Soldiers, firefighters and mountain porters carry heavy packs for hours, and their backs and knees wear out. Their units and employers need an unpowered load-carrying exoskeleton: a frame worn from shoulders to boots that leads the pack's weight past the body into the ground. It must work for days with nothing to charge or refill.

The operator owns the frames, shares them between wearers and repairs them in its own workshop. Wearers set the fit by hand, in gloves. A leg must come off with hexagon keys alone. Mud, rain and sweat are normal, and nobody will grease it.

The wearer must walk, climb, kneel on one knee, pass narrow doors, and sit in a vehicle once the pack is off. The frame is worn over his own work or combat boots.

The maker is a small machining shop with a sewing bench. It builds 100 a year by hand, and can afford few dedicated tools.

| Need | Target or limit |
|---|---|
| Pack | 35 kg |
| Hard step | twice the standing load |
| Weight led to the ground | standing and in each step; wanted with a bent knee too |
| Own mass | 9 kg at most |
| Width, standing | 550 mm at most |
| Depth behind the wearer's back, no pack | 120 mm at most |
| Knee height above boot sole | 470 to 550 mm |
| Thigh length, settable | 50 mm |
| Back length | settable over 20 mm; follows 30 mm of stooping |
| Hip | 110° forward, 20° back, 25° out, 10° in |
| Knee bend | 105° |
| Ankle | 25° up and down, 15° to each side |
| Boot heel width | up to 90 mm |

# The design

**What one leg has to carry**

The pack weighs 35 × 9.81 = 343 N. With the upper frame and the lifted leg, about 6 kg, I take 400 N on one leg, and 800 N in a hard step. Each shoulder strap gets 200 N in that step. Nothing is driven, so every hip, knee and ankle joint either swings freely with the wearer or stands on a stop.

**The way down**

The bars can run behind the legs or outside them. Behind, they are in the way when he sits or kneels. Outside, they cost width, so everything there has to be flat. The thigh shells come out 229 mm from the middle, which makes about 460 mm overall.

Between back and hips, a rigid hoop would be simplest. It fits one waist, though, and stops the leg turning in and out. I use a rail of short links with upright pins, five hinges a side. It bends round the waist but is stiff against the weight. The hip pin lies 133 mm from the first hinge, so that hinge sees 400 × 133 = 53 N m. Its outer fingers are 36 mm apart and carry 1,470 N each. With 9 mm between neighbouring fingers, the pin bends with 13 N m. An 8 mm pin bored 5 mm has a section modulus of 42.6 mm³: 310 MPa, or 620 in a hard step. That calls for hardened 420 stainless.

The weight also twists the rail, because the hip lies 108 mm ahead of the root: 43 N m. The links are therefore 15 mm thick from knuckle to knuckle, and two dowels 37 mm apart keep each root from turning on its screws.

**A hip without one fixed axis**

The wearer's hip joint lies well below the rail, and its height against the rail changes with wearer and setting. One pivot would suit one of them. I hang the leg on a forward-pointing pin for abduction. Below it come four short hinges of 8° each way, then a bolt that swings 0 to 90°. The forward and backward swing is spread from 30 to 156 mm below the pin. It adds up to 123° forward and 33° back.

**A knee that the load holds straight**

A single hinge has a fixed centre, while the knee's own wanders, so the cuffs would rub up and down. Two plates joined by crossed links, 53 and 45.5 mm long, have a moving centre. They also let me put it where I want it. On the stop, 5° past straight, the links cross 13 to 25 mm behind the line from hip chain to ankle. The weight then presses the knee onto its stop with at most 400 × 25 mm = 10 N m, and two bosses on the plates take it.

Once the knee bends, the same weight folds it. A lock could hold it, but a lock that engages at the wrong moment in a stride throws the wearer. A spring strong enough to help would fight him when he kneels. I leave both out, and so miss the wish for support on a bent knee. A brake pressed on by the load, as in some prosthetic knees, would also grip as he pushes off, when the knee has to bend while it still carries. In a deep bend the brief only wants this support, so release does not wait for it there. But the brief needs the weight carried in each step, and a walker's knee normally bends 15 to 20° just after the heel lands.

Just off the stop, the outer link carries about 440 N. It runs beside its plates, so its pivots are also bent. Each pivot is a 10 mm sleeve pressed right through the plate; the cap and screw only keep the link on.

**Length by hand**

Round telescopic tubes would need a key against turning, and would stand further off the leg. A 24 × 8 mm bar slides in a flat extruded sleeve, 58 × 14 mm over its wings. One die serves thighs and shanks. A sprung latch drops a 4 mm pin into holes 11 mm apart; 800 N over 12.6 mm² shears it with 64 MPa. At full length, 81 mm of the thigh bar and 71 mm of the shank bar are still in the sleeve.

**The foot**

The ankle has one hinge for roll and one for pitch. A 4 mm plate with a 3 mm rubber tread lies under the boot's heel only, so that the sole can still bend. With a stone under mid-heel in a hard step, 800 N × 53 mm over 149 mm³ gives 284 MPa, so the plate is 7075-T6. There is 100 mm between its flange and the outer boot wing.

**Back and shelf**

Stooping lengthens the back, and a yoke fixed to the back plate would drag on the shoulders. So the yoke stands on a flat rail that floats 40 mm in the spine, on dry bearing strips. Two pinched buttons set the height in steps of 12 mm. The straps pull 166 mm ahead of the rail: 2 × 200 × 166 = 66 N m. Across one of the buttons' notches the rail has 224 mm³, which makes about 300 MPa, so it is 7075-T6 too.

The pack could hang from the yoke, but whenever the yoke floats off its rest, the shoulders would carry the weight. It stands on a shelf instead. A fixed shelf would reach about 245 mm behind the wearer's back, twice the limit, so it folds down on two jointed stays. The pack's middle lies 94 mm from the hinge, which makes 32 N m; the stays pass 40 mm from the hinge, which makes 400 N each. A sprung plunger 12 mm from each stay's knee locks it, open or folded. With the knee 2.1 mm under the line of thrust, the plunger would bear 400 × 2.1 / 12 = 70 N, or 140 N in a hard step. One rated at 150 N would have little margin, and if it slipped, the pack would drop. So the knee stands 2.1 mm above that line, where the load presses it on a 4 mm dowel. This lies 8 mm along the stay and bears 400 × 2.1 / 8 = 105 N, or 210 N in a hard step, which bends it with about 110 MPa. The plunger only keeps the knee from dropping back; if it slips under load, the knee still stands on its dowel. To fold the shelf, both knees must pass the line together, or one would hold up the other, so an 8 mm bar ties the two lower stays.

**Making a hundred**

Most metal pieces are milled: 7075 where they are slender, 6061-T6 for back plate, shelf and sleeves. Pressed pins and bushes keep their pieces under tension, and in sweat 7075-T6 may crack there, so those pieces are 7075-T73. It resists this, but is about 15% weaker and yields at about 390 MPa. The most strained that I find are the rail's knuckles with two fingers, 18 mm apart. In a hard step each finger takes 2 × 53 N m / 18 mm = 5,900 N, 9 mm from a root of 330 mm³: 160 MPa. The weight itself adds 800 × 9 / 194 = 37 MPa, which makes about 200, half of what the alloy bears. Most inside corners have radii of at least 1.7 or 3.3 mm, for cutters of 3.2 and 6.35 mm. The channels in spine and sleeves are too long and narrow to mill, so they justify two extrusion dies. Shells and yoke are printed in ASA. The yoke is printed on its side, so that its layers run along the shoulder arms. The boot wings have to flex and are thin, so they are moulded in PA6 with one slide, and a cavity for each hand. Whether the maker can afford these dies and moulds isn't shown until they are priced. Pads and straps are cut flat and sewn. Bushes, dowels, screws, plungers and buckles are bought. The metal bushes are lined with PTFE and run dry. There are no cables or hoses.

**Putting it together and taking it apart**

The rail goes on the back plate first, with the hip chains already in their mounts. Then come shelf, spine and yoke. Each leg is built on a bench and hung in its fork with one axle; last come belt and harness. A leg comes off with two hexagon keys. The rail pins are loose behind clips, so worn hinges open without a press, though new bushes need one. Belt and spine pad come off together for washing. The leg cuffs are sewn into their shells, and a shell comes off only toward the knee, after its hinge pin is driven out.

**Check against the brief**

- Pack, 35 kg: to be tested in a loaded walk; the pieces worked out above carry it on paper, as a single load. Fatigue over many steps has still to be worked out, first at the button notches of the spine's rail, which bear the higher stress, then at the 1.7 mm corners of the waist rail's knuckles.
- Hard step: missed, as nothing yet holds a shoulder strap whose arm breaks. The printed yoke arms, at an estimated 20 MPa, are the pieces I trust least. If an arm breaks, its strap lets go, so webbing must also tie that strap to the spine's rail. How it runs past pad and arm, and how much slack it needs while the yoke slides 24 mm on that rail, has still to be worked out. After that, the hard step is to be tested.
- Weight to the ground: met on a straight knee with the heel down. Missed on a bent knee, and so early in each normal step: the knee needs a support that holds through its first 20° and lets go for the push-off, or the buyer must agree that the wearer bears the weight there. Missed too once the heel lifts: until the other heel lands, the frame hangs on the boot, and the wearer's foot bears up to 400 N. Will the buyer accept that, so that the sole can bend? The hips swing freely, so the wearer must keep the frame from tipping: the pack's middle lies about 235 mm behind the hip chain and pulls it backward with 343 × 235 mm = 80 N m, and on one leg it tips sideways too. He could fall: as under any heavy pack, he must lean against it, until the middle of an 80 kg wearer's own body lies 80 N m / 785 N = 0.1 m ahead of his ankles, still over his feet. That has to be tried on a safety line, on one leg too, and each wearer must learn it there.
- Mass: estimated at 7 to 8 kg against 9; to be weighed.
- Width: met, about 460 mm.
- Depth without pack: met, 102 mm with the shelf folded.
- Knee height: met, 458 to 568 mm.
- Thigh length: met, 66 mm.
- Back: met, 24 mm set and 40 mm floating.
- Hip: met, 123° forward, 33° back, 33° out and 14° in, the last 2° against the belt's foam.
- Knee: met, 122°.
- Ankle: met, 30° and 22°.
- Boot heel: met, 100 mm.
- Climbing, kneeling, sitting in a vehicle: the angles above allow them; to be tried. The folded shelf hangs about 80 mm below the belt, and must be shortened if it meets the seat.
- Leg off with hexagon keys: met.
- Fit set by hand, in gloves: to be tested; the latches are only 36 × 13 mm.
- Mud and sweat: to be tested. 7075-T73 resists cracking round the pressed pins, but I still want those joints inspected.

**To do next**

1. Work out and draw the webbing that ties the shoulder straps to the spine's rail: the model that follows still lacks it.
2. Release the frame only once that webbing is in and tried, fatigue is worked out, the open tests above are passed, the bent knee early in the step is settled and the buyer has accepted that the wearer's foot bears the frame when the heel lifts.

design.py (build123d, millimetres) builds the pieces and their assembly, and ends with product, the parts list, where each made piece names the folder of its shop programs. Its other words: bodies: what moves as one, the first standing still; joins: how the copies of a body hold; joints: a tree, each at 0 in the pose drawn; stops: copies that meet at the end of a range; loops: pins that close a linkage; springs: their two ends; order: each copy with the way it comes from, and how far; show: about six seconds of the product at work; stands: false if it is held, hung or bolted down; slings: cloth or cord fast to two bodies; carries: the load of its use; yearly: how many are made in a year; spec: the ratings, loads, sizes and flows of such a product; drives: what moves each axis; tools: tool points with their payload. Part 1 of 4:

FILE: design.py
"""The pack's weight goes from the shelf through the back plate, the waist rail and the jointed leg bars into the
stirrups. x points forward, y to the wearer's left. Leg pieces are drawn for the left leg, with +y outward."""

import contextlib
import functools
import itertools
import math
from collections import defaultdict, namedtuple

from build123d import *


LEFT, RIGHT = 1, -1
SIDES = {LEFT: "left", RIGHT: "right"}
X, Y, Z = Vector(1, 0, 0), Vector(0, 1, 0), Vector(0, 0, 1)
FLIP, TURN = Rot(180, 0, 0), Rot(0, 0, 180)

POSE = {
    LEFT: dict(abduction=-8, chain=-2.5, hip=1, upper=3, knee=-5, lower=3.5, roll=1.5, pitch=4),
    RIGHT: dict(abduction=-7.5, chain=6.5, hip=3, upper=-4, knee=28, lower=6, roll=0.5, pitch=-1),
}
ABDUCTION_RANGE, CHAIN_RANGE, HIP_RANGE, BARREL_RANGE, KNEE_RANGE, ROLL_RANGE = (-14.2, 33), (-8.2, 8.2), (0, 90), (-10, 10), (-5, 122), (-22, 22)
STAY_FOLD, STAY_RANGE = 126.7, (-0.1, 128.7)  # the lower stay turns so far from lock to lock; its stops lie a little beyond both

# Fits and holes
PRESS = 0.01  # an m6 dowel's reamed hole is this much under its nominal size; as the dowel is over it, they are 0.006 to 0.022 tight
SLIP = 0.01  # a hinge pin's this much over
RUN = 0.1  # and the hole that turns on a dowel this much over
LEAD_IN = 0.6  # on the diameter
CLEAR = {3: 3.4, 4: 4.5, 5: 5.5}
SUNK_HEAD = {3: 6.72, 4: 8.96, 5: 11.2}
CAP_HEAD = {3: 5.5, 4: 7, 5: 8.5}
HEX_KEY = {3: 2, 4: 2.5, 5: 3}
SMALL_R, CORNER_R = 1.7, 3.3  # inside corners

# Shelf pivot: a flanged bush in the link turns on a sleeve, which a screw holds in the tapped piece
PIVOT_D, PIVOT_PLAY, PIVOT_SPIGOT, PIVOT_HEAD, PIVOT_HEAD_T, PIVOT_M = 8, 0.04, 1, 13, 2, 4
BUSH_OD, BUSH_FLANGE, BUSH_FLANGE_T = 10, 15, 1
LINK_T, TAPPED_T, EYE_R = 4.5, 6.5, 9
END_PLAY = 0.2
PIVOT_GRIP = BUSH_FLANGE_T + LINK_T + END_PLAY

# Knee and ankle pivot: a flanged sleeve is pressed right through the plate, and so takes the link's moment; its cap and screw only keep the link on
STUD_D, STUD_PRESS, STUD_FLANGE, STUD_FLANGE_T, STUD_BORE, STUD_BORE_L = 10, 0.03, 12, 1, 6, 6
STUD_SINK, CAP_D, CAP_BORE = 5.2, 15, 5.5
KNEE_BUSH, KNEE_BUSH_FLANGE, KNEE_BUSH_L, KNEE_EYE_R = 12, 18, 9, 10  # 400 N on the leg press the bush's edge with about 40 MPa
KNEE_LINK_T, KNEE_SEAT_CHAMFER = 8.2, 1  # ISO 3547: the longest bush stays clear of the cap, and the chamfer clears the bend under its flange
KNEE_GRIP = BUSH_FLANGE_T + KNEE_LINK_T + END_PLAY

# Flat bar, and the extruded section in which it slides: one die serves thighs and shanks
BAR_W, BAR_T, BAR_PLAY, BAR_LEAD = 24, 8, 0.2, 0.5
TUBE_W, TUBE_T, TUBE_RIB, TUBE_RIB_W = 58, 14, 2, 22
CHANNEL_W, CHANNEL_T = BAR_W + 2 * BAR_PLAY, BAR_T + 2 * BAR_PLAY

# Back plate
PLATE_FRONT, PLATE_LAND, PLATE_HUMP = -112, -126, -140  # x of its faces
PLATE_Z0, PLATE_Z1, PLATE_HALF, PLATE_EAR, PLATE_WALL = 944, 1049, 100, 108, 4
PLATE_CORNER, PLATE_EDGE, EAR_EDGE = 16, 6, 3
HUMP_HALF, HUMP_Z0, HUMP_FLANK, HUMP_CORNER, HUMP_EDGE, HUMP_ROOT = 46, 953, 10, 10, 8, 4.5
HUMP_POCKET, HUMP_POCKET_FLOOR = (34, 47, 968, 1040), -133.5  # in each flank of the hump, from the front: y, y, z, z
SEAT_POCKET, SEAT_POCKETS = 14, [(-82, -40, 8), (-40, -4, 4)]  # in the spine's seat, between its screws: half width; z, z and depth along the spine
COVER_T, COVER_SCREWS = 1.5, [(y, z) for y in (-56, 56) for z in (956, 1030)]
LID_HALF, LID_Z0, LID_Z1, LID_T, LID_SUNK = 32, 982, 1026, 1.5, 3
LID_SCREWS = [(y, z) for y in (4.5 - LID_HALF, LID_HALF - 4.5) for z in (LID_Z0 + 4.5, LID_Z1 - 4.5)]

# Spine: its own z runs up along it from the level of the back plate's top
SPINE_AT, SPINE_LEAN = (-125, 0, 1046), 4
SPINE_TAIL, SPINE_TOP, SPINE_HALF = -84, 213, 20
SPINE_SLOT_W, SPINE_SLOTS = 11, [(5, 92), (108, 197)]
SPINE_SCREWS = [(y, z) for y in (-20.5, 20.5) for z in (-72, -10)]
SPINE_TRAVEL, RAIL_END, RAIL_TOP = 40, 38, 303
GLIDE_T, GLIDE_L = 0.5, 158  # a bearing strip, glued by its steel back on each face of the rail, lets it slide while it holds the pack's tipping moment
SPINE_CHANNEL_T = CHANNEL_T + 2 * GLIDE_T  # the spine's section has a die of its own
RAIL_STOP_AT = SPINE_SLOTS[0][1] - SPINE_TRAVEL - CAP_HEAD[5] / 2
REST_PIN = 4  # the rail's end rests on a dowel across the spine, so that the yoke keeps the height that is set; the shell covers both its ends
REST_PIN_Z = RAIL_END - REST_PIN / 2
SHELL_FRONT, SHELL_REAR = 9.5, -6
SPINE_SHELL = [(42, 8, 3), (42, 27, 20), (66, 62, 20), (64, 122, 20), (38, 176, 30), (37, 211, 3)]  # half outline: y, z, radius
SPINE_PAD, PAD_T = [(39, 14, 8), (64, 58, 20), (60, 122, 20), (33, 176, 30), (32, 207, 8)], 5
SHELL_SCREWS = [(y, z) for y in (-16.2, 16.2) for z in (16.5, 190)]
ANCHOR, ANCHOR_T = [(24, 47, 5), (60, 64, 6), (60, 122, 6), (24, 128, 5)], 2.66  # the strap plate, let into the shell's front, leads the shoulder straps' pull into the spine: half outline
ANCHOR_SCREWS, ANCHOR_PLAY, ANCHOR_FRONT = [(y, z) for y, _ in SHELL_SCREWS[::2] for z in (53, 122)], 0.3, TUBE_T / 2 + ANCHOR_T
WING_POCKET, WING_POCKET_FLOOR = [(24, 57, 3), (41, 64, 3), (41, 118, 3), (24, 122, 3)], 0  # in the shell, under that plate
SHELL_STEP, SHELL_STEP_DEPTH = 4, 4  # round its rim
STRAP_SLOT_Y, STRAP_SLOT_W, STRAP_SLOT_Z, STRAP_SLOT_L = 45.5, 5.5, 93, 45
STRAP_FRONT, STRAP_RISE, STRAP_THROUGH = 76, 12, 12  # the lower straps pass through shell and plate, cross in front of them and are sewn together there

# Yoke: z from the foot of its collar, heights behind its front face
YOKE_AT, YOKE_LEAN = (-130, 0, 1259), 2
YOKE_COLLAR = [(0, 32, 24, 12, 24), (4, 33, 26, 14, 28), (30, 33, 26, 14, 28), (32, 32.5, 25.5, 14, 26.5)]  # z; half widths of the whole, of the face and of the raised field; height
YOKE_FACE = [(31, 14, 26), (66, 15, 26), (96, 18, 24.5), (124, 23, 21), (144, 29, 17), (172, 36, 9)]  # one face runs up the panel and out into both arms' ribs: z, half width of the raised field, height
YOKE_PANEL, NECK_Z, NECK_BEVEL = [(20, 28), (25, 96), (37, 124), (46, 142)], 150, 8  # between the ribs: half width, z; the neckline
YOKE_FIELD = 2  # it stands so far out of the face
SHOULDER_Z, SHOULDER_SLOPE = 150, 24
SHOULDER_BENDS = [(0, -98, 68, 0), (48, -40, 90, 0)]
YOKE_POCKET = (19, 98, 134, 9)  # in the panel's front, above the rail: half width, z, z, depth
YOKE_ARM = [  # along the arm: inner edge, edge of the rib, outer edge, thickness, height of the rib. 100 N on the strap bend it with 10 MPa at most
    (-112, 58, 75, 82, 14, 27), (-97, 50, 70, 78, 13, 27), (-75, 40, 62, 72, 12, 27), (-48, 28, 55, 77, 11.5, 26), (-15, 22, 53, 93, 11, 23), (20, 42, 72, 112, 11, 18),
    (55, 61, 88, 126, 10, 15), (88, 69, 95, 131, 9.3, 12.5), (125, 71, 96, 132, 8.5, 12.5), (172, 72, 97, 133, 7.5, 12.5), (200, 72, 97, 133, 7.5, 9), (212, 75, 97, 130, 7.5, 8.5)]
ARM_BEAD = 1.8  # it stands so high along the outer edge
YOKE_PAD = [(-124, 62, 88), (-112, 55, 89), (-80, 40, 90), (-35, 20, 108), (5, 31, 128), (55, 50, 143), (100, 54, 149), (165, 55, 148), (208, 60, 145), (220, 74, 131)]
YOKE_PAD_T, FACING_T = 8, 2  # a pad is foam, bonded to a cloth facing
ARM_SLOT, ARM_DIMPLE = ((6, 79), (43, 97), 4), (104, 110)
ARM_BAR_AT, ARM_BAR, ARM_BAR_TURN = (199, 102.5), (11, 5.6), 20  # in the arm's tip, for the shoulder strap's eye: its place, width and thickness. It is turned so that the strap hangs straight
# Two buttons set the back's length. Each passes behind the rail, and its pin lies in a notch of the far edge; pinched, they let the yoke slide
BUTTON_Z, BUTTON_X, BUTTON_T, BUTTON_H, BUTTON_PLAY = 229, -4.5, 7, 16, 0.3  # on the rail; x of their front faces
BUTTON_END, BUTTON_HEAD, BUTTON_TAIL, BUTTON_PUSH = 38, 26, -16, 3.5  # from the middle
BUTTON_PIN, BUTTON_PIN_L, BUTTON_PIN_IN, BUTTON_WELLS = (-11, 4.1), 14, 6, (8, 1.5)
BACK_LENGTHS, BACK_STOP_AT = (0, 12, 24), 290

# Shelf and stays
SHELF_AT, SHELF_TILT, SHELF_Y = (-158, 1034), 4.5, 84  # x and z of the hinge; y of the stay feet's outer faces
SHELF_L, SHELF_TOP, SHELF_T, SHELF_SKIN, SHELF_EDGE = 188, 12, 10.5, 3.5, 2
TIP_RISE, TIP_FROM, TIP_T, TIP_CORNER = 7, -162, 5, 22  # its tip turns up, and keeps the pack on
SHELF_WINDOWS = [(-60, -20), (-116, -65), (-171, -121)], [(-74, -27), (-22, 22), (27, 74)]
CHEEK_FROM, CHEEK_L = -13, 114
HINGE_L, HINGE_R, HINGE_SCREWS = 54, 10.5, (-20, -30.5)  # the pointed bracket on each cheek
STAY_FOOT, STAY_TOP = (-137, 970), (-64.2, -8.3)  # the foot on the back plate, the top on the shelf
LOWER_STAY, UPPER_STAY, STAY_STOP = 51, 54.1, 8
STAY_TIE, STAY_TIE_D = (27, 5), 8  # a bar between the lower stays: its place on them, from the foot
LOCK_R, LOCK_M, LOCK_THREAD, LOCK_PIN, LOCK_PULL = 12, 6, 7, 4, 4  # an index plunger beside each stay's knee
BRACKET_T, BRACKET_H, BRACKET_SCREW = 10, 32, 10
BRACKET_SEAT, BRACKET_PLAY = 1.5, 0.03  # each lug stands in a seat in the back plate

# Waist rail
RAIL_Z, RAIL_H, RAIL_T, RAIL_PITCH, RAIL_TURN, RAIL_END_TURN = 1022, 45, 8, 33, 22.5, 28
KNUCKLE_R, KNUCKLE_BLEND = 7.5, 11  # the knuckles swell toward the wearer
RAIL_IN, RAIL_OUT = KNUCKLE_R - RAIL_T, KNUCKLE_R  # the rail's faces, from the line of its pins
RAIL_LINK_T = 2 * KNUCKLE_R  # a link is as thick as its knuckles, since every step twists the web between its fingers
RAIL_ROOT, ROOT_L, ROOT_SCREW, RAIL_SCREW_Z = (PLATE_LAND + RAIL_IN, 126), 33, 25, 11.5
ROOT_PIN, ROOT_PIN_Z, ROOT_PIN_L, ROOT_PIN_OUT = 4, 18.5, 14, 5  # two dowels take the 40 N m that would turn the root on its screws
ROOT_SHOULDER = RAIL_ROOT[1] - PLATE_EAR - 0.5  # the root is as thick as a link from its knuckle to the back plate's ear, since every step twists it
ROOT_SPOT, ROOT_SPOT_DEPTH = 11, 1  # under its screws' heads
FINGER, FINGER_ROOM = RAIL_H / 5, KNUCKLE_R + 1.5
RAIL_PIN, RAIL_PIN_BORE, RAIL_PIN_PLAY = 8, 5, 0.03  # hollow, hardened and ground
RAIL_PIN_HEAD, RAIL_PIN_HEAD_T, RAIL_PIN_TIP, RAIL_PIN_RELIEF = 11, 1.5, 2.8, 7.6  # it is loose between its head and a clip
RAIL_BUSH, RAIL_BUSH_L = 10, 8  # one in each of the three fingers
CLIP_GROOVE, CLIP_GROOVE_W, CLIP_D, CLIP_T = 7, 0.95, 14, 0.9  # DIN 6799
RAIL_SNUG = (1.5, 4, 5, 5.5, 26)  # how much further each hinge closes, until the rail presses on the belt
SHOE_T, END_BAR, END_BAR_R = 7.5, (23, RAIL_OUT - RAIL_T / 2), 2
SHOE_BOSS, SHOE_BOSS_H, SHOE_SEAT, SHOE_SUNK = 8.5, 5.2, 9, 5  # a shoe stands on two tapped bosses, in seats in the link's inner face
MOUNT_SPAN, MOUNT_HALF, MOUNT_Y, MOUNT_Z = 42, 26, (-12.5, 6), (-34, 38)
MOUNT_CORNERS, MOUNT_BROW, MOUNT_EDGE, MOUNT_SLOT = (6, 12), 12, 2.8, (27, 31)
MOUNT_FLOOR, MOUNT_ROOF, MOUNT_STOP = -9.5, 18.5, -13  # of the hip head's room, from the pin; the floor's lower edge stops adduction, whose last 2 degrees the belt's foam cushions, and its face abduction
HIP_PIN_AT, HIP_PIN = (10.5, 2), 5  # outside the line of the rail's pins and above its middle

# Hip chain
CHAIN_W, CHAIN_T, CHAIN_CHAMFER, CHAIN_PITCH, CHAIN_OUT, HEAD_DROP, HEAD_TOP = 36, 24, 9, 26, 6, 30, 14
HEAD_ARCH, HEAD_PROUD = 11, 2
SEAM_DROP, SEAM_GAP, SEAM_SLANT, VERTEBRAE = 14, 2.4, 30, 3
TONGUE_TOP, TONGUE_R, TONGUE_HALF, TONGUE_T, CHAIN_PIN, CHAIN_PIN_L = 6.5, 5.5, 7.5, 10.4, 6, 20
TONGUE_PLAY, POCKET_HALF, POCKET_GUIDE = 0.1, 13.5, 4.5  # the pocket's cheeks guide the tongue to so far under the pin, and take a sideways blow off the bush
CHAIN_BUSH, CHAIN_BUSH_L, CHAIN_PLAY = 8, 10, 0.04  # ISO 3547, under both faces of each tongue, sized after pressing; 400 N on the leg press its edge with 30 MPa
HIP_BOLT, FORK_END, HIP_RELIEF = (8, -48), -65, 0.5
FORK_GAP = BAR_T + 0.3  # it takes the bar's bush at the longest that ISO 3547 allows
FORK_STEP_AT, FORK_STEP = -36, 1.5  # from here down, its inner face is set back
HIP_AXLE_L, HIP_AXLE_RIM, HIP_AXLE_M, HIP_AXLE_THREAD, HIP_AXLE_HEX, HIP_AXLE_SOCKET = CHAIN_T - FORK_STEP - 2.2, 0.3, 5, 12, 5, 3
HIP_AXLE_SINK = SUNK_HEAD[HIP_AXLE_M] - 2 * (CHAIN_T - FORK_STEP - HIP_AXLE_L)
BAR_LIP, BAR_LIP_AT, BAR_LIP_H = 7, -18, 4.5  # on the thigh bar's rear edge, under the fork

# Thigh and shank
THIGH_L, THIGH_GAP, THIGH_INSERT = 338, 45, 136
SHANK_L, SHANK_GAP, SHANK_INSERT = 319, 69, 170
SLEEVE_HALF, SLEEVE_SEAT, SLEEVE_STEP, BARREL_PIN = 17.5, 19.5, {"thigh": 86, "shank": 64}, 5
LATCH_AT, LATCH_L, LATCH_H, LATCH_SCREW, LATCH_PULL, LATCH_PIN, LATCH_SEAT = 46, 36, 11, 10, 4, 4, 7.3
LATCH_PIN_L, LATCH_ROUND, SEAT_X = 16, 4, {-1: SLEEVE_HALF, 1: SLEEVE_SEAT}  # on the rear edge the latch lies within the wing's outline
NOTCH_PITCH, LEG_TRAVEL = 11, {"thigh": (-11, 55), "shank": (-11, 99)}
OVERTRAVEL, STOP_GROOVE_W, STOP_GROOVE_DEPTH, BAR_SLOT_L = 1, 4.4, 3.5, 32  # the stops lie beyond the end notches
SLEEVE_WINDOWS = {"thigh": [(24, 50), (98, 136), (146, 182)], "shank": [(24, 50), (98, 125), (133, 160)]}  # from the knee hinge, under shell and pad
SLEEVE_WAIST, SLEEVE_RELIEF = 15, {"thigh": (28, 172), "shank": (28, 150)}  # its edges are thinned under the shell: half width, and from where to where
SCALLOP_R, SCALLOP_IN, SCALLOP_DEPTH = 30, 6, 1.5  # room for finger and thumb beside the latch
KEY_AT, KEY_L, KEY_H, KEY_SCREW = {"thigh": 25, "shank": 45}, 25, 9.5, 7.5
SHELL_BOLTS = (62, 86)  # from the knee hinge

# Knee: a crossed four-bar. Pins in x and z from the upper barrel, with the leg straight.
# On its stop, 5 degrees past straight, the links cross 13 to 25 behind the line from the hip chain to the ankle, however the chain lies: there the load holds the knee.
# It has neither spring nor lock: once it is bent, the wearer holds it
UPPER_REAR, UPPER_FRONT, LOWER_REAR, LOWER_FRONT, LOWER_BARREL = (-30, -47), (8, -64), (-37, -71), (1, -90), (-18, -130)
KNEE_GAP, KNEE_LOBE, BARREL_TONGUE, BARREL_TONGUE_T = 0.4, 10, 14, 3.6
KNEE_HALF = TAPPED_T + KNEE_GAP / 2

# Ankle and foot
SOCKET_W, SOCKET_T, SOCKET_TOP, SOCKET_ROOF, TANG_W, TANG_L = 33, 18, 50, 6.5, 16, 26
ANKLE_W, ANKLE_R, ANKLE_DROP, ANKLE_TAIL, ANKLE_FACE, ANKLE_SWING = 22, 5.5, 19, 14, 5.7, 30
ANKLE_EAR = 8.5
SOLE_DROP, TREAD_T, SOLE_T, SOLE_L, SOLE_FLANGE, FLANGE_T = 76, 3, 4, 56, 21, 5
SOLE_TOP = TREAD_T + SOLE_T
TREAD_SLOT_W, TREAD_SLOTS = 5, range(-102, -10, 14)
STIRRUP_Y, STIRRUP_NOSE, SOLE_SCREW = (-6, 9), 17, 9
SOLE_DRAIN, SOLE_DRAINS = 5.5, [(-8, -34), (-8, -62)]
WING_T, WING_RIM, WING_RIM_H, WING_DRAFT = 3, 3, 1.2, 1
WING_SCREW = (17, 15.5)  # x and z of the screws into the plate's flange
WING_SUNK, WING_SUNK_D = (16.5, 26), 4.8  # those into the stirrup lie flush with the boot's side of the wing
HEEL_ROOM = 100  # between the outer wing and the flange: work and combat boots up to size 47
SOLE_INNER = STIRRUP_Y[0] - WING_T - HEEL_ROOM - FLANGE_T
HEEL_CURL, HEEL_LEAN, WING_TAB_L, WING_TAB = (-12, 24, 86), 11, 12.5, (55, 83)  # it curls round the heel, leaning in, between these heights: from which x, inside radius, angle
TIP_CURL, WING_TIP_L, WING_BEARING = (64, 26, 38), 15, 40  # and over the instep, along this bearing from the middle of the sole
WING_TIP_Y, WING_BAR, WING_SLOT = 25, 6.5, 4.5  # each strap turns round a bar at the wing's end
WING = [(-22.5, 8, 2), (27, 8, 2), (29, 32, 20), (50, 56, 40), (84, 84), (66, 106), (28, WING_TAB[1], 50), (-60, WING_TAB[1]), (-60, WING_TAB[0]), (-22.5, WING_TAB[0], 9)]
WING_RIM_FROM, WING_RIM_TO = 38, -34  # the raised rim keeps clear of the stirrup and the straps
WING_HOLE, WING_PITCH, WING_ROWS = 6.5, 11, [(70, -16.5, 6), (59.5, -13.5, 5), (49, -11, 4), (38.5, -8.5, 3), (28, -5.5, 2)]  # z, first x, count

# Cuffs: radius at the knee hinge, half angle of the cone; edges as angle from the bar, bottom, top
CUFF = {"thigh": (79, 6), "shank": (66, 0)}
CUFF_T, CUFF_FACING_T, BAND_T = 6, 1, 1.5  # the cloth facing takes the band's pull round the leg and into the shell's loops
CUFF_SEAM, CUFF_ACCESS = 85, 10  # where the band is sewn to it, in degrees; holes for the shell's screws
CUFF_PAD = {
    "thigh": [(-214, 68, 134), (-208, 56, 150), (-180, 53, 164), (-130, 52, 173), (-90, 46, 179), (-50, 34, 188), (-10, 22, 196), (20, 22, 196), (55, 34, 184), (84, 44, 172), (88, 58, 154)],
    "shank": [(-232, -140, -68), (-224, -152, -56), (-180, -158, -54), (-120, -168, -46), (-70, -175, -36), (-40, -179, -20), (-20, -180, -10), (12, -180, -10), (32, -172, -34), (50, -160, -44), (100, -153, -52), (106, -140, -68)],
}
CUFF_BAND = {"thigh": [(0, 55, 144), (50, 54, 141), (90, 49, 139), (110, 46, 136), (114, 50, 130)], "shank": [(0, -152, -55), (60, -154, -52), (88, -150, -53), (92, -146, -57)]}  # from the inside of the leg
CUFF_TAB = {"thigh": (-170, 24, 56, 164), "shank": (-172, 32, -158, -54)}  # middle, width in degrees, bottom, top
CUFF_PATCH = {"thigh": (-127, 20, 54, 139), "shank": (-126, 25, -140, -56)}
CUFF_GRIP = -100  # a second patch stiffens the free end of the shank's band
CUFF_TAPE = {"thigh": (-120, 90, 72, 122), "shank": (-135, 80, -126, -76)}
LEG_SHELL = {  # half outline: x, z, radius
    "thigh": [(23, 11, 6), (27, 34, 16), (52, 47, 13), (56, 102, 30), (74, 132, 12), (69, 165, 11), (24, 177, 21), (21.5, 210, 5)],
    "shank": [(8, -179, 9), (50, -122, 40), (64, -70, 50), (64, -39, 11), (26, -21, 12), (22, -10, 5)],
}
LEG_POCKETS = {
    "thigh": [[(23, 167, 7), (62, 156, 7), (65, 136, 8), (48, 106, 12), (14, 98, 7), (23, 138, 30)], [(8, 87, 7), (46, 93, 7), (44, 55, 14), (8, 39, 9)]],
    "shank": [[(8, -27, 7), (57, -46, 7), (57, -72, 9), (8, -75, 7)], [(8, -87, 7), (56, -83, 7), (45, -114, 25), (8, -157, 7)]],
}
THIGH_CROWN_POCKET = [(0, 92, 6), (15, 140, 30), (14, 169, 9), (-14, 169, 9), (-15, 140, 30)]
SHANK_TIP_FACET = [(0, -173, 3), (13, -154, 2), (0, -146, 4), (-13, -154, 2)]
SHANK_TIP, SHANK_CHEEK_ENDS = -177, [(-190, -160.5), (-11, 0)]  # the tip, and the cheeks beside the sleeve, end blunt
SHELL_CROWN = {  # z, height over the pad, degrees to either side at which it is down to the rim. At both ends it runs out on the sleeve
    "thigh": [(2, 17, 42), (30, 21, 42), (65, 24.5, 45), (115, 26.5, 52), (155, 25, 54), (176, 21.5, 53), (192, 18, 52), (216, 17.4, 52)],
    "shank": [(-188, 17.5, 54), (-140, 23.5, 59), (-85, 26, 68), (-45, 24.5, 69), (-2, 17, 66)],
}
POCKET_FLOOR, FLOOR_OVER, CROWN_FLOOR = {"thigh": (58, 5.5), "shank": (59, 0)}, 11.3, 2  # one cone that passes over the sleeve: radius at the knee hinge, half angle; its height; the middle pocket's is higher
RIM_EDGE = [(-3.5, -26), (0, -3), (1, -1), (5, 1.2)]  # round the shell and round a pocket: inward from the outline, and up from the crown
POCKET_EDGE = [(3.2, -13), (0.3, -2.4), (-0.7, -0.8), (-3.6, 1)]
SHELL_RIM, SHELL_FLOOR, INSERT_L, SHELL_TOP = 6, 2.5, 5, 198
SHELL_HOLLOW = {  # open toward the cuff, under the pockets' floor: half outline
    "thigh": [(23, 42, 5), (43, 53, 8), (48, 104, 20), (61, 134, 8), (58, 159, 8), (23, 171, 8)],
    "shank": [(20, -148, 5), (41, -118, 20), (52, -72, 20), (52, -45, 8), (20, -28, 5)],
}
CUFF_LOOPS = {"thigh": [(-1, 149), (-1, 68), (1, 149), (1, 68)], "shank": [(-1, -60), (-1, -146), (1, -146)]}  # rear or front rim, and z
LOOP_W, LOOP_BAR, LOOP_CHEEK, LOOP_SLOT = 25, (7, 3), 2.5, 2.5  # each is sewn shut round a flat bar that lies along the shell's rim, of this width and thickness
BOW_AT, BOW_Z, BOW_R, BOW_ROOT, BOW_W, BOW_WRAP = (68, -15), (-52, -130), 4, (36, -4), 50, 40  # on the shank shell's front: its bar's place and ends; its strap's width, and degrees that this lies on the band

# Soft goods. A bend: flat length before it, angle, inside radius, skew of its line
WEB_T, WEB_W, CHEST_W, HIP_STRAP_W, HEEL_W, INSTEP_W, LOOP_R = 1.5, 38, 25, 30, 20, 15, 2
BELT_T, BELT_BACK, BELT_HIP_R, BELT_SIDE, BELT_FRONT_R, BELT_FRONT = 10, 118, 55, 33, 92, 75
BELT_EDGE = [(0, 932, 1056), (120, 934, 1056), (140, 938, 1056), (168, 961, 1056), (190, 962, 1056), (335, 962, 1056), (355, 964, 1055), (363, 978, 1040)]  # from the middle of the back: bottom, top
BACK_COVER = [(104, 941, 10), (121, 968, 12), (121, 1046, 6)]
Route = namedtuple("Route", "bends tail sweeps", defaults=[()])  # sweeps, where a strap is cut to a curve: before which bend, how far into that flat, radius, angle
EYE_TAIL, EYE_TURN, PLY_GAP = 10, 40, 0.1  # an eye is sewn shut; stitches are not drawn
LADDER_R = 2 * PLY_GAP + LOOP_R + WEB_T + PLY_GAP  # round the middle bar of a buckle's plug; the tail leaves under its end bar, which pinches it
PLY = WEB_T + PLY_GAP
TAPE_T, FLAT_TAPE_T = 3, 1.5  # hook-and-loop tape, woven and low-profile. Its two halves are drawn mated, as one piece


def eye_slope(radius, turn=EYE_TURN):
    """A strap's end turns round a bar and is sewn back on the strap: the length that slopes down to it."""
    turn = math.radians(turn)
    return (radius * (1 + math.cos(turn)) - (LOOP_R + WEB_T) * (1 - math.cos(turn)) - PLY_GAP) / math.sin(turn)


def eye_reach(radius):
    """From that bar to the seam."""
    turn = math.radians(EYE_TURN)
    return (radius + LOOP_R + WEB_T) * math.sin(turn) + eye_slope(radius) * math.cos(turn)


def first_eye(radius):
    return (EYE_TAIL, -EYE_TURN, LOOP_R, 0), (eye_slope(radius), 180 + EYE_TURN, radius, 0)


def last_eye(flat, radius, way=1, turn=EYE_TURN):
    return (flat, way * (180 + turn), radius, 0), (eye_slope(radius, turn), -way * turn, LOOP_R, 0)


def flat_eye_slope(radius):
    turn = math.radians(EYE_TURN)
    return (2 * radius - PLY_GAP - (2 * LOOP_R + WEB_T) * (1 - math.cos(turn))) / math.sin(turn)


def flat_eye(tail, flat, radius):
    """A strap's first end, sewn round a flat bar: so much of the bar is flat, and radius is half its thickness."""
    return (tail, -EYE_TURN, LOOP_R, 0), (flat_eye_slope(radius), EYE_TURN, LOOP_R, 0), (flat, 180, radius, 0)


def eye_length(radius):
    """From the flat of that bar to the seam."""
    turn = math.radians(EYE_TURN)
    return (2 * LOOP_R + WEB_T) * math.sin(turn) + flat_eye_slope(radius) * math.cos(turn)


def keeper_route(width, room):
    """A closed loop round a strap and its tail; it starts in the middle of its underside."""
    return Route([(width / 2, 180, room / 2, 0), (width, 180, room / 2, 0)], width / 2 - 0.2)


def neutral_share(radius, thick):
    return 0.38 if radius <= thick else 0.43 if radius <= 3 * thick else 0.5


def bend_length(angle, radius, thick=WEB_T):
    return math.radians(abs(angle)) * (radius + neutral_share(radius, thick) * thick)


def doubled(bends, flat):
    """A second ply, which runs back under these bends from so far beyond the last. Each skew bend shifts it a little to one side."""
    back, shift, last = [], 0, 0
    for before, angle, radius, skew in bends[::-1]:
        slope, beside = math.tan(math.radians(skew)), radius + math.copysign(PLY, angle)
        back.append((flat + shift * (slope - last), -angle, beside, -skew))
        shift += (bend_length(angle, beside) - bend_length(angle, radius)) * math.sin(math.radians(skew))
        flat, last = before, slope
    return back


def lower_strap(plies):
    """Its start lies on so many plies of the other one. Its tail is drawn back through the ring and the slider, and lets out 180 mm."""
    start = [(STRAP_FRONT, -90, LOOP_R, -STRAP_RISE), (STRAP_THROUGH + plies * PLY, 90, LOOP_R, -STRAP_RISE)]
    weave = [(SLIDER_AT - WEAVE_L / 2, WEAVE_TURN, LOOP_R, 0), (WEAVE_SLOPE, -WEAVE_TURN, LOOP_R + PLY, 0), (WEAVE_FLAT, -WEAVE_TURN, LOOP_R + PLY, 0), (WEAVE_SLOPE, WEAVE_TURN, LOOP_R, 0)]
    (flat, *first), second = FLANK_BENDS
    flank = [BACK_BEND, *weave, (flat - SLIDER_AT - WEAVE_L / 2, *first), second]
    return Route([*start, *flank, *last_eye(RING_LEAD, LOOP_R, -1), *doubled(flank, RING_LEAD - eye_reach(LOOP_R))], EYE_TAIL)


SLIDER_AT, SLIDER_L, SLIDER_W, SLIDER_T, SLIDER_BAR, SLIDER_SLOT = 22, 22, 47, 2, 4.8, (4.4, WEB_W + 3)
WEAVE_TURN, WEAVE_FLAT, WEAVE_R = 60, 2, 2 * LOOP_R + PLY + WEB_T  # both plies dive behind the slider's middle bar
WEAVE_SLOPE = (SLIDER_T + 2 * PLY + PLY_GAP - WEAVE_R * (1 - math.cos(math.radians(WEAVE_TURN)))) / math.sin(math.radians(WEAVE_TURN))
WEAVE_L = WEAVE_FLAT + 2 * (WEAVE_R * math.sin(math.radians(WEAVE_TURN)) + WEAVE_SLOPE * math.cos(math.radians(WEAVE_TURN)))
BACK_BEND, FLANK_BENDS = (28, 63, 20, -11), [(71, 60, 40, -62), (32, 43, 20, -24)]
RING_LEAD, RING_GAP, RING_TURN = 21, 16, 0

# The upper shoulder strap is cut to one curve from strap cloth; its end turns round the ring, and is sewn back along that curve
WEB_LAP = 1.5 * WEB_W  # of each end that carries load
TIP_LAP, TIP_TURN, TIP_R, CHEST_BEND = 9.5, 34, 15, (43, -31, 25, -18)
SWEEP_AT, SWEEP_R, SWEEP_TURN, SWEEP_END, SWEEP_BACK = 8, 128, 41, 12, 23
UPPER_STRAP = Route([(math.ceil(WEB_LAP - TIP_LAP - bend_length(TIP_TURN, TIP_R + PLY)), TIP_TURN, TIP_R + PLY, 0), *flat_eye(TIP_LAP, ARM_BAR[0] - ARM_BAR[1], ARM_BAR[1] / 2),
                     (ARM_BAR[0] - ARM_BAR[1] + eye_length(ARM_BAR[1] / 2) + TIP_LAP, -TIP_TURN, TIP_R, 0), CHEST_BEND, *last_eye(SWEEP_AT + SWEEP_R * math.radians(SWEEP_TURN) + SWEEP_END, LOOP_R, -1)],
                    WEB_LAP + 1, ((6, SWEEP_AT, SWEEP_R, SWEEP_TURN), (8, SWEEP_END - eye_reach(LOOP_R), SWEEP_R, SWEEP_BACK)))
HIP_STRAP = Route([(33, 61, 60, 50), (22, 56, 35, -2), (9, -11, 55, 19)], 28)
HIP_STRAP_AT, HIP_STRAP_FALL = (40, 82), 13  # y and z on the spine pad
WAIST_BUCKLE_X, WAIST_TURN = 96.3, 61.5
WAIST_BEND = (63.8, 90 - WAIST_TURN, BELT_FRONT_R + BELT_T, 0)
WAIST_STRAP = Route([*first_eye(2.4), WAIST_BEND, *last_eye(50.3, LADDER_R, -1)], EYE_TAIL)
WAIST_ADJUSTER = Route([*first_eye(2.4), WAIST_BEND, (59.5, -270, LADDER_R, 0), (2 * PLY_GAP, 90, LOOP_R, 0), (52.2, -WAIST_BEND[1], WAIST_BEND[2] + WEB_T + PLY_GAP, 0)], 20)  # lets out 100 mm
CHEST_STRAP = Route([*first_eye(2.4), (54, 8.5, 30, 0)], 45)
CHEST_ADJUSTER = Route([(45, -90, LOOP_R, 0), (2 * PLY_GAP, 270, LADDER_R, 0), (52, 8.5, 30, 0)], 53)
CHEST_AT, CHEST_LEAN, CHEST_KEEPERS = (80, 0, 1318), 0, (24, 40)
SHOULDER_LOOP = Route([(14, 90, 3, 0), (7, 68, 6, 0), (18, 22, 20, 0), (41, 22, 20, 0), (18, 68, 6, 0), (7, 90, 3, 0)], 14)
PACK_LOOP = Route([(47, -12, 88.7, 0), (2, 180, 7.5, 0), (2, 42, 28, 0), (13.2, -30, 20, 0)], 26)  # it lies along the rib, and arches back under the cross keeper
LOOP_AT, PACK_LOOP_AT = (160, 133), (170, 88, 20.7)  # along and across the shoulder arm, and out from the pad
BELT_KEEPER, BELT_KEEPER_H = Route([(5, 90, 2, 0), (13.7, -90, 2, 0), (RAIL_H - 2, -90, 2, 0), (13.7 - FLAT_TAPE_T, 90, 2, 0)], 22), 19.2  # its lower end opens
CUFF_LOOP = keeper_route(LOOP_BAR[0] - LOOP_BAR[1], LOOP_BAR[1])
BAND_OUT = FLAT_TAPE_T / 2  # a cuff's band touches the facing at its seam, and lies on the tape at its other end
BAND_AXIS = Vector(0, -TUBE_T / 2 - CUFF["shank"][0]) + (Y * -BAND_OUT).rotate(Axis.Z, -CUFF_SEAM)
BOW_BAND_R, BOW_SPAN = CUFF["shank"][0] + BAND_OUT + BAND_T, Vector(BOW_AT) - BAND_AXIS
BOW_RUN = math.sqrt(BOW_SPAN.length**2 - (BOW_BAND_R + WEB_T + BOW_R) ** 2)  # from the bow's bar to where its strap meets the band
BOW_STRAP = Route([*first_eye(BOW_R), (BOW_RUN, -BOW_WRAP, BOW_BAND_R, 0)], 2)
FLAT_TAPES = {"Spine tape": (80, 25, TAPE_T), "Belt tape": (180, 50, FLAT_TAPE_T), "Keeper tape": (20, 15, FLAT_TAPE_T)}  # length, width, thickness
SPINE_TAPES, BELT_TAPE_Z = (34, 156), 993


def past_curl(curl, length):
    """So far beyond a curl of the wing, in the middle of its wall: how far from where the curl starts, and how far from the wing's outer face."""
    radius, turn = curl[1] + WING_T / 2, math.radians(curl[2])
    return radius * math.sin(turn) + length * math.cos(turn), WING_T / 2 + radius * (1 - math.cos(turn)) + length * math.sin(turn)


# The instep strap is sewn round the outer wing's bar, and drawn back round the inner one's; the heel strap's two ends close on each other
WING_SPAN, INSTEP_TURN = STIRRUP_Y[0] - SOLE_INNER + WING_T, 180 - 2 * TIP_CURL[2]
INSTEP_EDGE, HEEL_EDGE = past_curl(TIP_CURL, WING_TIP_L - WING_BAR), past_curl(HEEL_CURL, WING_TAB_L - WING_BAR)
INSTEP_LEG, TIP_SLOPE = WING_BAR + eye_length(WING_T / 2) + WEB_T, math.tan(math.radians(TIP_CURL[2]))
INSTEP_FAR_LEG = INSTEP_LEG + (WING_T + WEB_T) * TIP_SLOPE
INSTEP_R = ((WING_SPAN - 2 * INSTEP_EDGE[1]) * math.hypot(1, TIP_SLOPE) - WEB_T - (INSTEP_LEG + INSTEP_FAR_LEG) * TIP_SLOPE) / 2
INSTEP_STRAP = Route([(1, -30, INSTEP_R - PLY, 0), *flat_eye(WEB_T, WING_BAR, WING_T / 2), (INSTEP_LEG, INSTEP_TURN, INSTEP_R, 0),
                      (INSTEP_FAR_LEG, -180, WING_T / 2, 0), (INSTEP_FAR_LEG, -72, INSTEP_R + WEB_T + TAPE_T, 0)], 1)
INSTEP_TAPE = Route([(1, -70, INSTEP_R + WEB_T, 0)], 1)
HEEL_SPAN, HEEL_R = WING_SPAN - 2 * HEEL_EDGE[1], (WING_T + WEB_T + FLAT_TAPE_T) / 2
HEEL_STRAP = Route([(HEEL_SPAN - 2, 180, WING_T / 2, 0), (HEEL_SPAN, 180, HEEL_R, 0)], HEEL_SPAN)
HEEL_STRAP_TURN = math.pi * (HEEL_R + 0.43 * WEB_T) + 3
FLAT_TAPES["Heel tape"] = (HEEL_SPAN - 5, HEEL_W, FLAT_TAPE_T)


# ---------------------------------------------------------------- sketches and features

def rounded(corners):
    """A polygon of (x, y) or (x, y, radius) corners."""
    points, ends, arcs = [Vector(c[:2]) for c in corners], [], []
    for k, corner in enumerate(corners):
        at, radius = points[k], corner[2] if len(corner) > 2 else 0
        back, ahead = (points[k - 1] - at).normalized(), (points[(k + 1) % len(points)] - at).normalized()
        half = math.radians(back.get_angle(ahead)) / 2
        ends.append([at + way * (radius / math.tan(half)) for way in (back, ahead)])
        if radius:
            crown = at + (back + ahead).normalized() * (radius / math.sin(half) - radius)
            arcs.append(Edge.make_three_point_arc(ends[k][0], crown, ends[k][1]))
    lines = [Edge.make_line(a[1], b[0]) for a, b in zip(ends, ends[1:] + ends[:1]) if (a[1] - b[0]).length > 1e-6]
    return Face(Wire(arcs + lines))


def around(circles):
    """The outline that runs anticlockwise round (x, y, radius) circles. A bare number between two is a hollow of that radius."""
    rims = list(circles)
    for k, hollow in enumerate(circles):
        if not isinstance(hollow, tuple):
            before, after = circles[k - 1], circles[(k + 1) % len(circles)]
            rims[k] = (*apex(after[:2], after[2] + hollow, before[:2], before[2] + hollow), -hollow)
    centres, normals, edges = [Vector(rim[:2]) for rim in rims], [], []
    for k, rim in enumerate(rims):
        n = (k + 1) % len(rims)
        span = centres[n] - centres[k]
        normals.append(span.normalized().rotate(Axis.Z, -math.degrees(math.acos(round((rim[2] - rims[n][2]) / span.length, 12)))))
        if rim[2] >= 0 and rims[n][2] >= 0:
            edges.append(Edge.make_line(centres[k] + normals[k] * rim[2], centres[n] + normals[k] * rims[n][2]))
    for k, (_, _, radius) in enumerate(rims):
        if radius:
            edges.append(Edge.make_tangent_arc(centres[k] + normals[k - 1] * radius, Z.cross(normals[k - 1]), centres[k] + normals[k] * radius))
    return Face(Wire(edges))


def oblong(x0, x1, y0, y1, radius=0):
    return rounded([(x0, y0, radius), (x1, y0, radius), (x1, y1, radius), (x0, y1, radius)])


def arch(half, bottom, top, radius):
    return rounded(both_sides([(half, bottom), (half, top, radius)]))


def disc(x, y, radius):
    return Face(Wire.make_circle(radius, Plane((x, y, 0))))


def both_sides(half):
    """A half outline and its image across the upright axis."""
    return [*half, *((-c[0], *c[1:]) for c in reversed(half))]


def along_x(sketch, x0, x1, mode=Mode.ADD):
    """Extrudes a sketch drawn in y and z."""
    extrude(Plane.YZ.offset(x0) * sketch, x1 - x0, dir=X, mode=mode)


def along_y(sketch, y0, y1, mode=Mode.ADD):
    """Extrudes a sketch drawn in x and z."""
    extrude(Plane.XZ.offset(-y0) * sketch, y1 - y0, dir=Y, mode=mode)


def along_z(sketch, z0, z1, mode=Mode.ADD):
    extrude(Plane.XY.offset(z0) * sketch, z1 - z0, dir=Z, mode=mode)


def hole(at, way, d, depth, sink=0, point=False):
    """A hole from a point on a face inward, with a 90 degree countersink of that diameter. It may end in the drill's point."""
    mouth = [(sink / 2, 0), (d / 2, (sink - d) / 2)] if sink else [(d / 2, 0)]
    face = Plane(at, z_dir=way)
    revolve(face * (Plane.XZ * rounded([(0, 0), *mouth, (d / 2, depth), (0, depth + 0.3 * d * point)])), Axis(at, way), mode=Mode.SUBTRACT)


def dowel_hole(at, way, d, depth, point=False):
    hole(at, way, d - PRESS, depth, d + LEAD_IN, point)


def running_hole(at, way, d, depth, point=False):
    hole(at, way, d + RUN, depth, d + LEAD_IN, point)


def screw_hole(at, way, m, depth):
    hole(at, way, CLEAR[m], depth, SUNK_HEAD[m])


def pivot_seat(at, way, depth):
    """The spigot hole and thread for a pivot sleeve."""
    hole(at, way, PIVOT_D, PIVOT_SPIGOT)
    hole(at, way, PIVOT_M, depth)


def stud_seat(at, way, depth):
    """From the face on which a knee sleeve's flange is sunk."""
    floor = depth - TAPPED_T + STUD_FLANGE_T
    hole(at, way, STUD_FLANGE + 1, floor)
    hole(Vector(at) + way * floor, way, STUD_D, depth - floor, STUD_D + LEAD_IN)


def bush_seat(at, way, depth=LINK_T, d=BUSH_OD):
    hole(at, way, d, depth, d + LEAD_IN)


def knee_bush_seat(at, way):
    hole(at, way, KNEE_BUSH, KNEE_LINK_T, KNEE_BUSH + 2 * KNEE_SEAT_CHAMFER)


def mirrored(part):
    with BuildPart() as image:
        add(part)
        mirror(about=Plane.XZ, mode=Mode.REPLACE)
    return image.part


# ---------------------------------------------------------------- bent and swept shapes

Zone = namedtuple("Zone", "origin way length angle radius k start end")


def closed(faces):
    solid = Solid(Shell(faces))
    return solid if solid.volume > 0 else Solid.cast(solid.wrapped.Reversed())


def ruled(*runs):
    """A solid through runs of like polygons: smooth along each run, with a crease along each corner."""
    faces = []
    for run in runs:
        stations = list(itertools.accumulate((sum((p - q).length for p, q in zip(a, b)) for a, b in zip(run, run[1:])), initial=0))
        rails = [Edge.make_spline(list(rail), parameters=stations) for rail in zip(*run)]
        faces += [Face.make_surface_from_curves(a, b) for a, b in zip(rails, rails[1:] + rails[:1])]
    solid = Solid(Shell(faces + [Face(Wire.make_polygon(end)) for end in (runs[0][0], runs[-1][-1])]))
    return solid if solid.volume > 0 else ruled(*([polygon[::-1] for polygon in run] for run in runs))


def softened(rows, step):
    """Rows about a quarter step apart, with the corners between the given ones rounded off."""
    blend = lambda a, b, t: tuple(p + (q - p) * t for p, q in zip(a, b))
    counts = [math.ceil(abs(b[0] - a[0]) / step) for a, b in zip(rows, rows[1:])]
    rows = [blend(a, b, k / n) for a, b, n in zip(rows, rows[1:], counts) for k in range(n)] + [rows[-1]]
    for _ in range(2):
        rows = [rows[0], *(blend(a, b, t) for a, b in zip(rows, rows[1:]) for t in (0.25, 0.75)), rows[-1]]
    return rows


def bend_zones(bends, thick, start=0):
    """The bends of a flat strip: where each starts and ends on the middle line, and its way across its own line."""
    zones = []
    for flat, angle, radius, skew in bends:
        length, start = bend_length(angle, radius, thick), start + flat
        end = start + length / math.cos(math.radians(skew))
        zones.append(Zone(X * start, X.rotate(Axis.Z, skew), length, angle, radius, neutral_share(radius, thick), start, end))
        start = end
    return zones


def folded(zones, thick, flat):
    """Where a point of the flat strip lies once the strip is bent."""
    point = flat = Vector(flat)
    for origin, way, length, angle, radius, *_ in reversed(zones):
        if (past := min((flat - origin).dot(way), length)) > 0:
            centre = origin + Z * (thick + radius if angle > 0 else -radius)
            point = centre + (point - way * past - centre).rotate(Axis(centre, way.cross(Z)), angle * past / length)
    return point


def frame_on(zones, thick, at, way=X, z=0):
    """The place and bearing, on the bent strip, of a point of the flat one."""
    origin, behind, above = (folded(zones, thick, Vector(at) + step) for step in (Vector(), way * -1e-4, Z))
    return Location(Plane(origin, x_dir=(origin - behind) * 1e4, z_dir=above - origin)) * Pos(0, 0, z)


def route_sweeps(route, thick=WEB_T):
    """Start, end, radius and angle of each curve in the flat strap."""
    ends = [0, *(zone.end for zone in bend_zones(route.bends, thick))]
    return [(ends[k] + start, ends[k] + start + radius * math.radians(abs(angle)), radius, angle) for k, start, radius, angle in route.sweeps]


def on_flat(route, along, thick=WEB_T):
    """The place and bearing of the flat strap's middle line."""
    place, done = Location(), 0
    for start, end, radius, angle in route_sweeps(route, thick):
        if along > start:
            reach, centre = min(along, end), math.copysign(radius, angle)
            place, done = place * Pos(start - done, centre) * Rot(0, 0, angle * (reach - start) / (end - start)) * Pos(0, -centre), reach
    return place * Pos(along - done, 0)


def route_zones(route, thick=WEB_T):
    places = ((zone, on_flat(route, zone.start, thick)) for zone in bend_zones(route.bends, thick))
    return [zone._replace(origin=place.position, way=(place * Pos(zone.way)).position - place.position) for zone, place in places]

def across_strap(route, along, skew, width, thick=WEB_T):
    """Where a skew line meets the two edges of the flat strap."""
    return [(on_flat(route, along, thick) * Pos(-y * math.tan(math.radians(skew)), y)).position for y in (-width / 2, width / 2)]


def strap(route, width, thick):
    """Webbing, bent along a route."""
    zones = route_zones(route, thick)

    def section(along, skew):
        a, b = across_strap(route, along, skew, width, thick)
        return [folded(zones, thick, corner) for corner in (a, b, b + Z * thick, a + Z * thick)]

    curves = [(zone.start, zone.end, zone.angle, bend[3]) for zone, bend in zip(zones, route.bends)] + [(start, end, angle, 0) for start, end, _, angle in route_sweeps(route, thick)]
    runs, last = [], section(0, 0)
    for start, end, angle, skew in sorted(curves):
        steps = 4 + round(abs(angle) / 12)
        lines = [section(start + (end - start) * k / steps, skew) for k in range(steps + 1)]
        runs, last = [*runs, [last, lines[0]], lines], lines[-1]
    return ruled(*runs, [last, section(zones[-1].end + route.tail, 0)])


def padding(rows, zones, thick):
    """A sheet between two edges, given as rows (x, y0, y1), bent square to x."""
    low, high = min(min(row[1:]) for row in rows) - 2, max(max(row[1:]) for row in rows) + 2
    first, last = min(rows[0][0], zones[0].start) - 2, max(rows[-1][0], zones[-1].end) + 2
    marks = sorted({round(x, 6) for x in (first, last, *(x for zone in zones for x in (zone.start, zone.end)))})
    at, edges = lambda x, z: folded(zones, thick, (x, low, z)), []
    for (a, b), z in itertools.product(itertools.pairwise(marks), (0, thick)):
        bent = any(zone.start < (a + b) / 2 < zone.end for zone in zones)
        edges.append(Edge.make_three_point_arc(at(a, z), at((a + b) / 2, z), at(b, z)) if bent else Edge.make_line(at(a, z), at(b, z)))
    sheet = Solid.extrude(Face(Wire(edges + [Edge.make_line(at(x, 0), at(x, thick)) for x in (marks[0], marks[-1])])), Y * (high - low))
    return sheet & ruled([[folded(zones, thick, (x, y, z)) for y, z in ((y0, -1), (y1, -1), (y1, thick + 1), (y0, thick + 1))] for x, y0, y1 in rows])


def on_cuff(limb, angle, z, out):
    """A point of a cuff's cone: at an angle from the bar, z along its slant, and out from the pad's outer face."""
    radius, slant = CUFF[limb]
    sin, cos = math.sin(math.radians(slant)), math.cos(math.radians(slant))
    return Vector(0, radius + z * sin + out * cos, z * cos - out * sin).rotate(Axis.Z, -angle)


def wrap(limb, rows, out, thick):
    """A sheet rolled round a cuff's cone, between two edges given as rows (angle, bottom, top)."""
    section = lambda angle, z0, z1, past=0: [on_cuff(limb, angle, z, w) for z, w in ((z0, out - past), (z1, out - past), (z1, out + thick + past), (z0, out + thick + past))]
    whole = section(rows[-1][0] + 2, min(row[1] for row in rows) - 2, max(row[2] for row in rows) + 2)
    return Solid.revolve(Face(Wire.make_polygon(whole)), rows[-1][0] - rows[0][0] + 4, Axis.Z) & ruled([section(*row, 1) for row in rows])


def cuff_place(limb):
    """The cone on its sleeve, with its outer ruling along the sleeve's inner face."""
    radius, slant = CUFF[limb]
    return Pos(0, -TUBE_T / 2) * Rot(slant, 0, 0) * Pos(0, -radius)


def turned_to(a, b):
    return math.degrees(math.atan2(b[1] - a[1], b[0] - a[0]))


def apex(a, to_a, b, to_b):
    """The point at these distances from a and b, to the left of the way from a to b."""
    span = math.dist(a, b)
    angle = math.radians(turned_to(a, b)) + math.acos((to_a**2 + span**2 - to_b**2) / (2 * to_a * span))
    return a[0] + to_a * math.cos(angle), a[1] + to_a * math.sin(angle)


# ---------------------------------------------------------------- back plate, spine and yoke

SPINE = Pos(SPINE_AT) * Rot(0, -SPINE_LEAN, 0)
YOKE = Pos(YOKE_AT) * Rot(0, -YOKE_LEAN, 0)
STAY_Y = SHELF_Y + BUSH_FLANGE_T
CHEEK_Y = STAY_Y + END_PLAY / 2
SHELF_HALF = CHEEK_Y + TAPPED_T
LUG_Y = SHELF_Y + TAPPED_T  # the outer faces of the hinge's lugs
BRACKETS = [(side * (y - BRACKET_T / 2), z) for side in SIDES for y, z in ((LUG_Y, SHELF_AT[1]), (SHELF_Y, STAY_FOOT[1]))]
BRACKET_BOLTS = [(y, z + dz) for y, z in BRACKETS for dz in (-BRACKET_SCREW, BRACKET_SCREW)]
ROOT_BOLTS = [(side * (RAIL_ROOT[1] - ROOT_SCREW), RAIL_Z + dz) for side in SIDES for dz in (-RAIL_SCREW_Z, RAIL_SCREW_Z)]
ROOT_PINS = [(side * (RAIL_ROOT[1] - ROOT_SCREW), RAIL_Z + dz) for side in SIDES for dz in (-ROOT_PIN_Z, ROOT_PIN_Z)]


def lug_seat():
    """Its ends reach out to both sides, to clear the lug's square corners."""
    wide, high = BRACKET_T / 2 + BRACKET_PLAY, BRACKET_H / 2 + BRACKET_PLAY
    relief = 2 * SMALL_R + 0.2
    half = [(wide + 2, -high, SMALL_R), (wide + 2, relief - high, SMALL_R), (wide, relief - high), (wide, high - relief), (wide + 2, high - relief, SMALL_R), (wide + 2, high, SMALL_R)]
    return rounded(both_sides(half))


def make_back_plate():
    ear_z, top, base = RAIL_Z - RAIL_H / 2, PLATE_Z1 + 3, HUMP_HALF + HUMP_FLANK
    with BuildPart() as ears:
        along_x(rounded(both_sides([(PLATE_HALF - PLATE_EDGE - 2, ear_z - 27), (PLATE_EAR, ear_z - 2, 6), (PLATE_EAR, top, 7)])), PLATE_LAND, PLATE_FRONT)
        along_z(oblong(PLATE_LAND, PLATE_FRONT + 10, -PLATE_EAR, PLATE_EAR, EAR_EDGE), 0, top, Mode.INTERSECT)
    with BuildPart() as plate:
        along_x(oblong(-PLATE_HALF, PLATE_HALF, PLATE_Z0, top + 60, PLATE_CORNER), PLATE_LAND, PLATE_FRONT)
        fillet(plate.faces().sort_by(Axis.X)[0].edges(), PLATE_EDGE)
        loft([Plane.YZ.offset(x) * oblong(inset - base, base - inset, HUMP_Z0 + inset, top + 50 - inset, HUMP_CORNER + HUMP_FLANK - inset) for x, inset in ((PLATE_LAND, 0), (PLATE_HUMP, HUMP_FLANK))], ruled=True)
        land = max(plate.faces().filter_by(Axis.X).filter_by(lambda face: face.inner_wires()), key=lambda face: face.area)
        fillet(land.inner_wires()[0].edges(), HUMP_ROOT)
        fillet(plate.faces().sort_by(Axis.X)[0].edges(), HUMP_EDGE)
        along_y(rounded([(PLATE_FRONT, 0), (PLATE_FRONT, top), (PLATE_LAND - 2, top, 6), (PLATE_HUMP - 1, top - 8, 10), (PLATE_HUMP - 1, 0)]), -PLATE_EAR, PLATE_EAR, Mode.INTERSECT)
        add(ears.part)
        along_x(oblong(-LID_HALF, LID_HALF, LID_Z0, LID_Z1, 5), PLATE_HUMP, PLATE_HUMP + LID_SUNK, Mode.SUBTRACT)
        along_x(oblong(9 - LID_HALF, LID_HALF - 9, LID_Z0 + 3, LID_Z1 - 3, 6), PLATE_HUMP, PLATE_LAND, Mode.SUBTRACT)  # a lightening window under the lid
        for y, z in BRACKETS:
            along_x(Pos(y, z) * lug_seat(), PLATE_LAND, PLATE_LAND + BRACKET_SEAT, Mode.SUBTRACT)
        extrude(SPINE * (Plane.YZ.offset(-TUBE_T / 2) * oblong(-TUBE_W / 2 - 0.3, TUBE_W / 2 + 0.3, SPINE_TAIL - 7, 30, 6.5)), 30, mode=Mode.SUBTRACT, dir=X.rotate(Axis.Y, -SPINE_LEAN))  # the spine's seat
        for z0, z1, depth in SEAT_POCKETS:
            extrude(SPINE * (Plane.YZ.offset(-TUBE_T / 2) * oblong(-SEAT_POCKET, SEAT_POCKET, z0, z1, 5)), depth, mode=Mode.SUBTRACT, dir=-X.rotate(Axis.Y, -SPINE_LEAN))
        for side in SIDES:  # lightening pockets
            room = [(34, 950, 5), (49, 950, 5), (49, 964, 5), (64, 964, 5), (64, 950, 5), (95, 950, 11), (95, 1048.5, 5), (64, 1048.5, 5), (64, 1022, 5), (49, 1022, 5), (49, 1047, 5), (34, 1047, 5)]
            along_x(rounded([(side * y, z, r) for y, z, r in room]), PLATE_LAND + PLATE_WALL, PLATE_FRONT, Mode.SUBTRACT)
            along_x(oblong(side * HUMP_POCKET[0], side * HUMP_POCKET[1], *HUMP_POCKET[2:], 5), HUMP_POCKET_FLOOR, PLATE_FRONT, Mode.SUBTRACT)
        for y, z in SPINE_SCREWS:
            hole((SPINE * Pos(-TUBE_T / 2, y, z)).position, -X.rotate(Axis.Y, -SPINE_LEAN), 5, 20)
        for y, z in BRACKET_BOLTS:
            hole((PLATE_LAND + PLATE_WALL, y, z), -X, CLEAR[4], PLATE_WALL)
        for y, z in ROOT_BOLTS:
            hole((PLATE_FRONT, y, z), -X, 5, PLATE_FRONT - PLATE_LAND)
        for y, z in ROOT_PINS:
            dowel_hole((PLATE_LAND, y, z), X, ROOT_PIN, PLATE_FRONT - PLATE_LAND)
        for y, z in COVER_SCREWS:
            hole((PLATE_FRONT, y, z), -X, 4, 11)
        for y, z in LID_SCREWS:
            hole((PLATE_HUMP + LID_SUNK, y, z), X, 3, PLATE_LAND - PLATE_HUMP - LID_SUNK)
    return plate.part


def make_plate_lid():
    with BuildPart() as lid:
        along_z(oblong(0.3 - LID_HALF, LID_HALF - 0.3, LID_Z0 + 0.3, LID_Z1 - 0.3, 5), 0, LID_T)
        for x, y in LID_SCREWS:
            hole((x, y, 0), Z, CLEAR[3], LID_T)
    return lid.part


def tube_section(channel_t=CHANNEL_T):
    """Corners of the extruded section and of its channel; the rib is on +y."""
    half, rib = TUBE_T / 2, TUBE_RIB_W / 2
    outside = both_sides([(TUBE_W / 2 - 1, -half), (TUBE_W / 2, 1 - half), (TUBE_W / 2, half - 2), (TUBE_W / 2 - 2, half), (rib + 2 * TUBE_RIB, half), (rib, half + TUBE_RIB)])
    return outside, both_sides([(CHANNEL_W / 2, -channel_t / 2), (CHANNEL_W / 2, channel_t / 2)])


def make_spine():
    outside, channel = tube_section(SPINE_CHANNEL_T)
    with BuildPart() as spine:
        along_z(Rot(0, 0, 90) * rounded(outside), SPINE_TAIL, SPINE_TOP)
        along_z(Rot(0, 0, 90) * rounded(channel), SPINE_TAIL, SPINE_TOP, Mode.SUBTRACT)
        for side in SIDES:
            along_x(oblong(side * SPINE_HALF, side * 50, 7, SPINE_TOP + 20, 6.5), -TUBE_T, TUBE_T, Mode.SUBTRACT)
            along_x(oblong(side * SPINE_HALF, side * 50, SPINE_SCREWS[0][1] + 8, SPINE_SCREWS[1][1] - 8, 6.5), -TUBE_T, TUBE_T, Mode.SUBTRACT)
        along_x(oblong(-TUBE_W, TUBE_W, SPINE_TAIL, 7), -TUBE_T, -TUBE_T / 2, Mode.SUBTRACT)  # seat face
        for z0, z1 in SPINE_SLOTS:
            along_x(oblong(-SPINE_SLOT_W / 2, SPINE_SLOT_W / 2, z0 + 5, z1, CORNER_R), -TUBE_T, 0, Mode.SUBTRACT)
        for y, z in SPINE_SCREWS:
            hole((TUBE_T / 2, y, z), -X, CLEAR[5], TUBE_T)
            hole((TUBE_T / 2, y, z), -X, 9.5, 5.5)
        for y, z in SHELL_SCREWS + ANCHOR_SCREWS:
            hole((TUBE_T / 2, y, z), -X, 4, 11)
        dowel_hole((0, SPINE_HALF, REST_PIN_Z), -Y, REST_PIN, 2 * SPINE_HALF)
    return spine.part
